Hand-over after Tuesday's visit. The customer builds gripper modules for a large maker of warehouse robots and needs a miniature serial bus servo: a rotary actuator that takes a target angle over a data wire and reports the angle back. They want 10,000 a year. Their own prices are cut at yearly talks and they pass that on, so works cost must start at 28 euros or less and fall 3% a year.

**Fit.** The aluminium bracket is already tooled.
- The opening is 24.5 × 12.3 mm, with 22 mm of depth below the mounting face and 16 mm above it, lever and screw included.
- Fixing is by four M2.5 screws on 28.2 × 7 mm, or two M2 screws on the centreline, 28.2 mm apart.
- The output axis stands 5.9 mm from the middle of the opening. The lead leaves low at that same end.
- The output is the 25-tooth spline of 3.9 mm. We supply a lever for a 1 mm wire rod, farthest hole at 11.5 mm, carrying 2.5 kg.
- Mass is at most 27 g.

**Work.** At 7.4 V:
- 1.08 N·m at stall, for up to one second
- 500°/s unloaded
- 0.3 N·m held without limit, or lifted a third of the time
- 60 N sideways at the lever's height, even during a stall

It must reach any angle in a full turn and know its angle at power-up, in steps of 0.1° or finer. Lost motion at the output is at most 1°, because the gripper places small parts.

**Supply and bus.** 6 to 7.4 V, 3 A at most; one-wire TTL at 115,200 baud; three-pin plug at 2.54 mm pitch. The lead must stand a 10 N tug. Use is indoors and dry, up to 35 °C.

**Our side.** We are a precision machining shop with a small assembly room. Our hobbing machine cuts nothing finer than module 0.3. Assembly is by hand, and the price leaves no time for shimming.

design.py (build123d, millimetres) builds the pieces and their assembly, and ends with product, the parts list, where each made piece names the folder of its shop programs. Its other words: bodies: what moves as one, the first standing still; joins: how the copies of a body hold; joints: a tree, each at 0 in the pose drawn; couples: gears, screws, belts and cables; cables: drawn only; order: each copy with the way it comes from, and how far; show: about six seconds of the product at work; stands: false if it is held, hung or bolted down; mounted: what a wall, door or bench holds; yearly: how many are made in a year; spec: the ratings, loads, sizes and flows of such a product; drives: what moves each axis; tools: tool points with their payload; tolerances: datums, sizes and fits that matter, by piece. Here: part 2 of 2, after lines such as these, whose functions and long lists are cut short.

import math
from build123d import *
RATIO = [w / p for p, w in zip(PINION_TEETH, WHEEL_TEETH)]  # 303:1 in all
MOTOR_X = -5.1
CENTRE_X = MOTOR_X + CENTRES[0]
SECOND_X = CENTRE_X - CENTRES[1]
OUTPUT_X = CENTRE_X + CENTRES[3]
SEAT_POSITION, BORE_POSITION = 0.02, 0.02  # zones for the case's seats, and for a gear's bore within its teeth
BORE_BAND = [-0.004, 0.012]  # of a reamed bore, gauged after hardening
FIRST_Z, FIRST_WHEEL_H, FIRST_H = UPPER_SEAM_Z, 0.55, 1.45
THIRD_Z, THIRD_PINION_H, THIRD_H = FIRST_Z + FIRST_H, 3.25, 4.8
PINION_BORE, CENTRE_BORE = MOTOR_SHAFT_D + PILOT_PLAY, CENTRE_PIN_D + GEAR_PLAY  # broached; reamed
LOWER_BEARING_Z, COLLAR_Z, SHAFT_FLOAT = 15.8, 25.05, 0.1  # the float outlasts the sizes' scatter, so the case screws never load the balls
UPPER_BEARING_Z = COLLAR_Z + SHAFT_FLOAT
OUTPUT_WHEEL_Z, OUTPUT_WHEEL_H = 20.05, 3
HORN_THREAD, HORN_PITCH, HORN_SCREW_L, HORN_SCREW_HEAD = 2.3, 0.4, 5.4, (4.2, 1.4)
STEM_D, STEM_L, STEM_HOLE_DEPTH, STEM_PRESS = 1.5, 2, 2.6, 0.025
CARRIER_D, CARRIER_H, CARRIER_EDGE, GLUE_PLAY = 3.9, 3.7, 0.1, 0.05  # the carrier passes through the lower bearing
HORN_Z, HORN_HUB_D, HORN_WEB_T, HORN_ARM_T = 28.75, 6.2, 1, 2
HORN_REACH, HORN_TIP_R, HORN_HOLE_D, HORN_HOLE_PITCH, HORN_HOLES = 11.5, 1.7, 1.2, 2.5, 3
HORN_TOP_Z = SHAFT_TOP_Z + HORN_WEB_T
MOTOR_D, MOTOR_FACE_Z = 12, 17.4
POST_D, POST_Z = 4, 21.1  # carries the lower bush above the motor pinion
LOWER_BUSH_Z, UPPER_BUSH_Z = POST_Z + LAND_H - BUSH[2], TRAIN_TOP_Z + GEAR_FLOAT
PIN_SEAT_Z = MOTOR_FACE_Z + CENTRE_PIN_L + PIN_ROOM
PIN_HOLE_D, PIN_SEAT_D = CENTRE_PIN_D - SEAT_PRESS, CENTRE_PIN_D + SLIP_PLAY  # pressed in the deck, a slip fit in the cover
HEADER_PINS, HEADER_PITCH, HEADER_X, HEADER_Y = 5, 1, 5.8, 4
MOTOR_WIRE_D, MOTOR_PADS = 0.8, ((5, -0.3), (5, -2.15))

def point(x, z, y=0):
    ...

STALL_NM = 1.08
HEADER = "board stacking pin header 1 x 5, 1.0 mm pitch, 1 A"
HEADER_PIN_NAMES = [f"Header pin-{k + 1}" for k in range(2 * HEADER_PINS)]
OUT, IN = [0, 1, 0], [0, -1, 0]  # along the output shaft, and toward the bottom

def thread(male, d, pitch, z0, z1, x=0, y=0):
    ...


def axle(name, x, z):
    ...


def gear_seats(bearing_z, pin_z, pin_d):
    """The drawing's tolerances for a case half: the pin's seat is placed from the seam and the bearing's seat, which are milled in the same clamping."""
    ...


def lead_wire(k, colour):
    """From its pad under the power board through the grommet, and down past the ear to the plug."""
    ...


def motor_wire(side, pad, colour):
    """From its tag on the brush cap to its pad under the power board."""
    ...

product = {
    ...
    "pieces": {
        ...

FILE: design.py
        "Horn screw": {"bought": "pan head screw M2.3 x 5.4 with locking patch", "material": "steel", "finish": "nickel", "grams": 0.27,
                       "threads": [thread(True, HORN_THREAD, HORN_PITCH, 0, -HORN_SCREW_L)]},
        "Header body": {"bought": HEADER, "material": "PA6", "finish": "black plastic", "grams": 0.03},
        "Header pin": {"bought": HEADER, "material": "brass C260", "finish": "brass", "grams": 0.007},
        "Thermal pad": {"bought": "soft silicone thermal gap pad 5 x 4 x 4, 6 W/mK", "material": "silicone", "finish": "grey rubber", "grams": 0.25},
        "Plug": {"bought": "three-pin servo plug 2.54 mm, 3 A", "material": "PA6", "finish": "black plastic", "grams": 0.5},
    },
    "bodies": {
        "case": ["Middle body-1"],
        "output": ["Output gear-1", "Lower bearing inner ring-1", "Upper bearing inner ring-1", "Magnet carrier-1", "Encoder magnet-1", "Horn-1", "Horn screw-1"],
        "third gear": ["Third gear-1"],
        "second gear": ["Second gear-1"],
        "first gear": ["First gear-1"],
        "rotor": ["Motor rotor-1", "Motor pinion-1"],
    },
    "joins": [
        ["Motor can-1", "Middle body-1", "glue"],
        ["Motor pinion-1", "Motor rotor-1", "glue"],
        ["Suppression capacitor-1", "Motor cap-1", "solder"],
        ["Centre pin-1", "Middle body-1", "press"],
        ["Bush-1", "Middle body-1", "press"],
        ["Bush-2", "Gear cover-1", "press"],
        ["Lower bearing outer ring-1", "Middle body-1", "press"],
        ["Upper bearing outer ring-1", "Gear cover-1", "press"],
        ["Magnet carrier-1", "Output gear-1", "press"],
        ["Encoder magnet-1", "Magnet carrier-1", "glue"],
        ["Horn-1", "Output gear-1", "press"],
        *[[pin, board, "solder"] for pin in HEADER_PIN_NAMES for board in ("Sensor board-1", "Power board-1")],
        ["Insulator-1", "Bottom cover-1", "glue"],  # by its own adhesive
        ["Thermal pad-1", "Bottom cover-1", "glue"],  # by its own adhesive
    ],
    "joints": [
        {**axle("output", OUTPUT_X, OUTPUT_WHEEL_Z), "range": [-180, 180]},  # clockwise seen from the horn; the range is the controller's, there is no stop
        axle("third gear", CENTRE_X, THIRD_Z),
        axle("second gear", SECOND_X, POST_Z),
        axle("first gear", CENTRE_X, FIRST_Z),
        axle("rotor", MOTOR_X, MOTOR_FACE_Z),
    ],
    "couples": [
        {"follows": "third gear", "drive": "output", "ratio": -RATIO[3], "between": ["Third gear-1", "Output gear-1"]},
        {"follows": "second gear", "drive": "third gear", "ratio": -RATIO[2], "between": ["Second gear-1", "Third gear-1"]},
        {"follows": "first gear", "drive": "second gear", "ratio": -RATIO[1], "between": ["First gear-1", "Second gear-1"]},
        {"follows": "rotor", "drive": "first gear", "ratio": -RATIO[0], "between": ["Motor pinion-1", "First gear-1"]},
    ],
    # Stalled behind its bridge, the motor takes 2.7 A and gives 6 mN m; x 303 x 0.6 is 1.09 N m.
    # Unloaded, at 0.38 A, it turns 26900 rpm: 60 degrees in 0.113 s.
    # Holding the rated torque takes 0.44 A and 0.5 W, which the case sheds for good; lifting it takes 1.1 A and 3 W, for a third of the time.
    "drives": [{"joint": "output", "by": ["Motor can-1", "Motor rotor-1"], "rated": 0.3, "peak": STALL_NM, "speed": 500, "brake": False}],
    # Side load on the horn: 70 N at most, which with the stalled mesh's force makes the upper bearing's static rating; the rated load makes 30% of it.
    "tools": [{"on": "Horn-1", "at": point(OUTPUT_X - HORN_REACH, HORN_TOP_Z - HORN_ARM_T / 2), "payload_kg": 2.5}],  # what the rated torque holds there
    # Rails: VBUS 6 to 7.4 V from the host, 3 A at stall, by the red and brown wires to J1 of the power board;
    #        +3V3, 20 mA, from the regulator there, by the pin headers to the sensor board.
    # Motor: 20 V, 4.5 A MOSFET bridge on the power board, from J2 by the red and black wires, with a bidirectional TVS across J2
    #        and a suppression capacitor across the brushes. Both low sides on brake the motor, and an interlock on the sensor board
    #        keeps each high side off while its low side is on. The controller waits 0.1 ms at each reversal.
    #        It reads the shunt through its own amplifier, cuts the pulses above 3 A, works out the winding's heat from that current
    #        and a thermistor at the can, and cuts a stall after 1 s. While the can is at 60 C or more, it puts off every further move.
    # Encoder: chip on the sensor board under the magnet, read by the controller beside it over I2C.
    # Bus: half-duplex TTL at 115200 baud, by the orange wire to J1 and on to the controller.
    # It has no holding brake, fan or stop button: the host cuts VBUS.
    "cables": [lead_wire(-1, "brown"), lead_wire(0, "red"), lead_wire(1, "orange"), motor_wire(1, MOTOR_PADS[0], "red"), motor_wire(-1, MOTOR_PADS[1], "black")],
    "order": [
        {"put": ["Middle body-1"]},
        {"put": ["Lower bearing outer ring-1", "Lower bearing inner ring-1"], "from": OUT, "travel": 8},
        {"put": ["Centre pin-1", "Bush-1"], "from": OUT, "travel": 6},  # the pin stops on an anvil that lies on the motor's seat
        {"group": "motor", "steps": [
            {"put": ["Motor can-1", "Motor cap-1", "Motor rotor-1"]},
            {"put": ["Suppression capacitor-1"], "from": IN, "travel": 4},
            {"put": ["Motor pinion-1"], "from": OUT, "travel": 4}]},  # slid on to the flat's shoulder, with no force on the motor
        {"put": ["@motor"], "from": IN, "travel": 14},
        {"put": ["First gear-1"], "from": OUT, "travel": 12},  # pin and teeth are greased as the gears go in; the grease is no piece
        {"put": ["Second gear-1"], "from": OUT, "travel": 10},
        {"group": "last stage", "steps": [  # held in mesh and lowered together
            {"put": ["Output gear-1"]},
            {"put": ["Magnet carrier-1"], "from": IN, "travel": 4},
            {"put": ["Encoder magnet-1"], "from": IN, "travel": 4},
            {"put": ["Third gear-1"], "from": [-1, 0, 0], "travel": 8}]},
        {"put": ["@last stage"], "from": OUT, "travel": 16},
        {"group": "top", "steps": [
            {"put": ["Gear cover-1"]},
            {"put": ["Upper bearing outer ring-1", "Upper bearing inner ring-1"], "from": IN, "travel": 10},
            {"put": ["Bush-2"], "from": IN, "travel": 10}]},
        {"put": ["@top"], "from": OUT, "travel": 14},
        {"group": "boards", "steps": [
            {"put": ["Power board-1"]},
            {"put": ["Header body-1", *HEADER_PIN_NAMES[:HEADER_PINS]], "from": OUT, "travel": 4},
            {"put": ["Header body-2", *HEADER_PIN_NAMES[HEADER_PINS:]], "from": OUT, "travel": 4},
            {"put": ["Sensor board-1"], "from": OUT, "travel": 4}]},
        {"put": ["@boards"], "from": IN, "travel": 12},
        {"put": ["Board screw-1", "Board screw-2"], "from": IN, "travel": 10},
        {"put": ["Grommet-1"], "from": IN, "travel": 8},  # it comes on the lead; lead and motor wires are now soldered to the power board's open underside
        {"group": "bottom", "steps": [
            {"put": ["Bottom cover-1"]},
            {"put": ["Insulator-1"], "from": OUT, "travel": 10},
            {"put": ["Thermal pad-1"], "from": OUT, "travel": 10}]},
        {"put": ["@bottom"], "from": IN, "travel": 10},
        {"put": [f"Case screw-{k}" for k in (1, 2, 3, 4)], "from": OUT, "travel": 28},
        {"put": ["Horn-1"], "from": OUT, "travel": 6},
        {"put": ["Horn screw-1"], "from": OUT, "travel": 8},
        {"put": ["Plug-1"], "from": OUT, "travel": 10},
    ],
    "show": [
        {"move": {"output": -90}, "seconds": 1},
        {"move": {"output": -180}, "seconds": 1},
        {"move": {"output": -45}, "seconds": 1.2},
        {"move": {"output": -135}, "seconds": 1},
        {"move": {"output": 10}, "seconds": 1.3},
        {"move": {"output": 0}, "seconds": 0.5},
    ],
    "tolerances": {
        "Middle body": gear_seats(LOWER_BEARING_Z, (MOTOR_FACE_Z + FIRST_Z) / 2, PIN_HOLE_D),
        "Gear cover": gear_seats(UPPER_BEARING_Z, (UPPER_BUSH_Z + PIN_SEAT_Z) / 2, PIN_SEAT_D),
        "Third gear": {"features": [{"at": [CENTRE_BORE / 2, 0, THIRD_H / 2], "size": BORE_BAND, "position": BORE_POSITION}]},  # milled true to its pinion's teeth, then reamed
        "Output gear": {"features": [{"at": [STEM_D / 2, 0, STEM_L / 2], "size": BORE_BAND}]},  # these two bands keep the carrier's stem tight
        "Magnet carrier": {"features": [{"at": [(STEM_D + STEM_PRESS) / 2, 0, CARRIER_H + STEM_L / 2], "size": "h7"}]},
    },
    "stands": False,
    "mounted": ["Gear cover-1"],
    "spec": {"grams": 23,
             "volts": 7.4,
             "loads": [{"joint": "output", "newton_metres": STALL_NM}]},
}
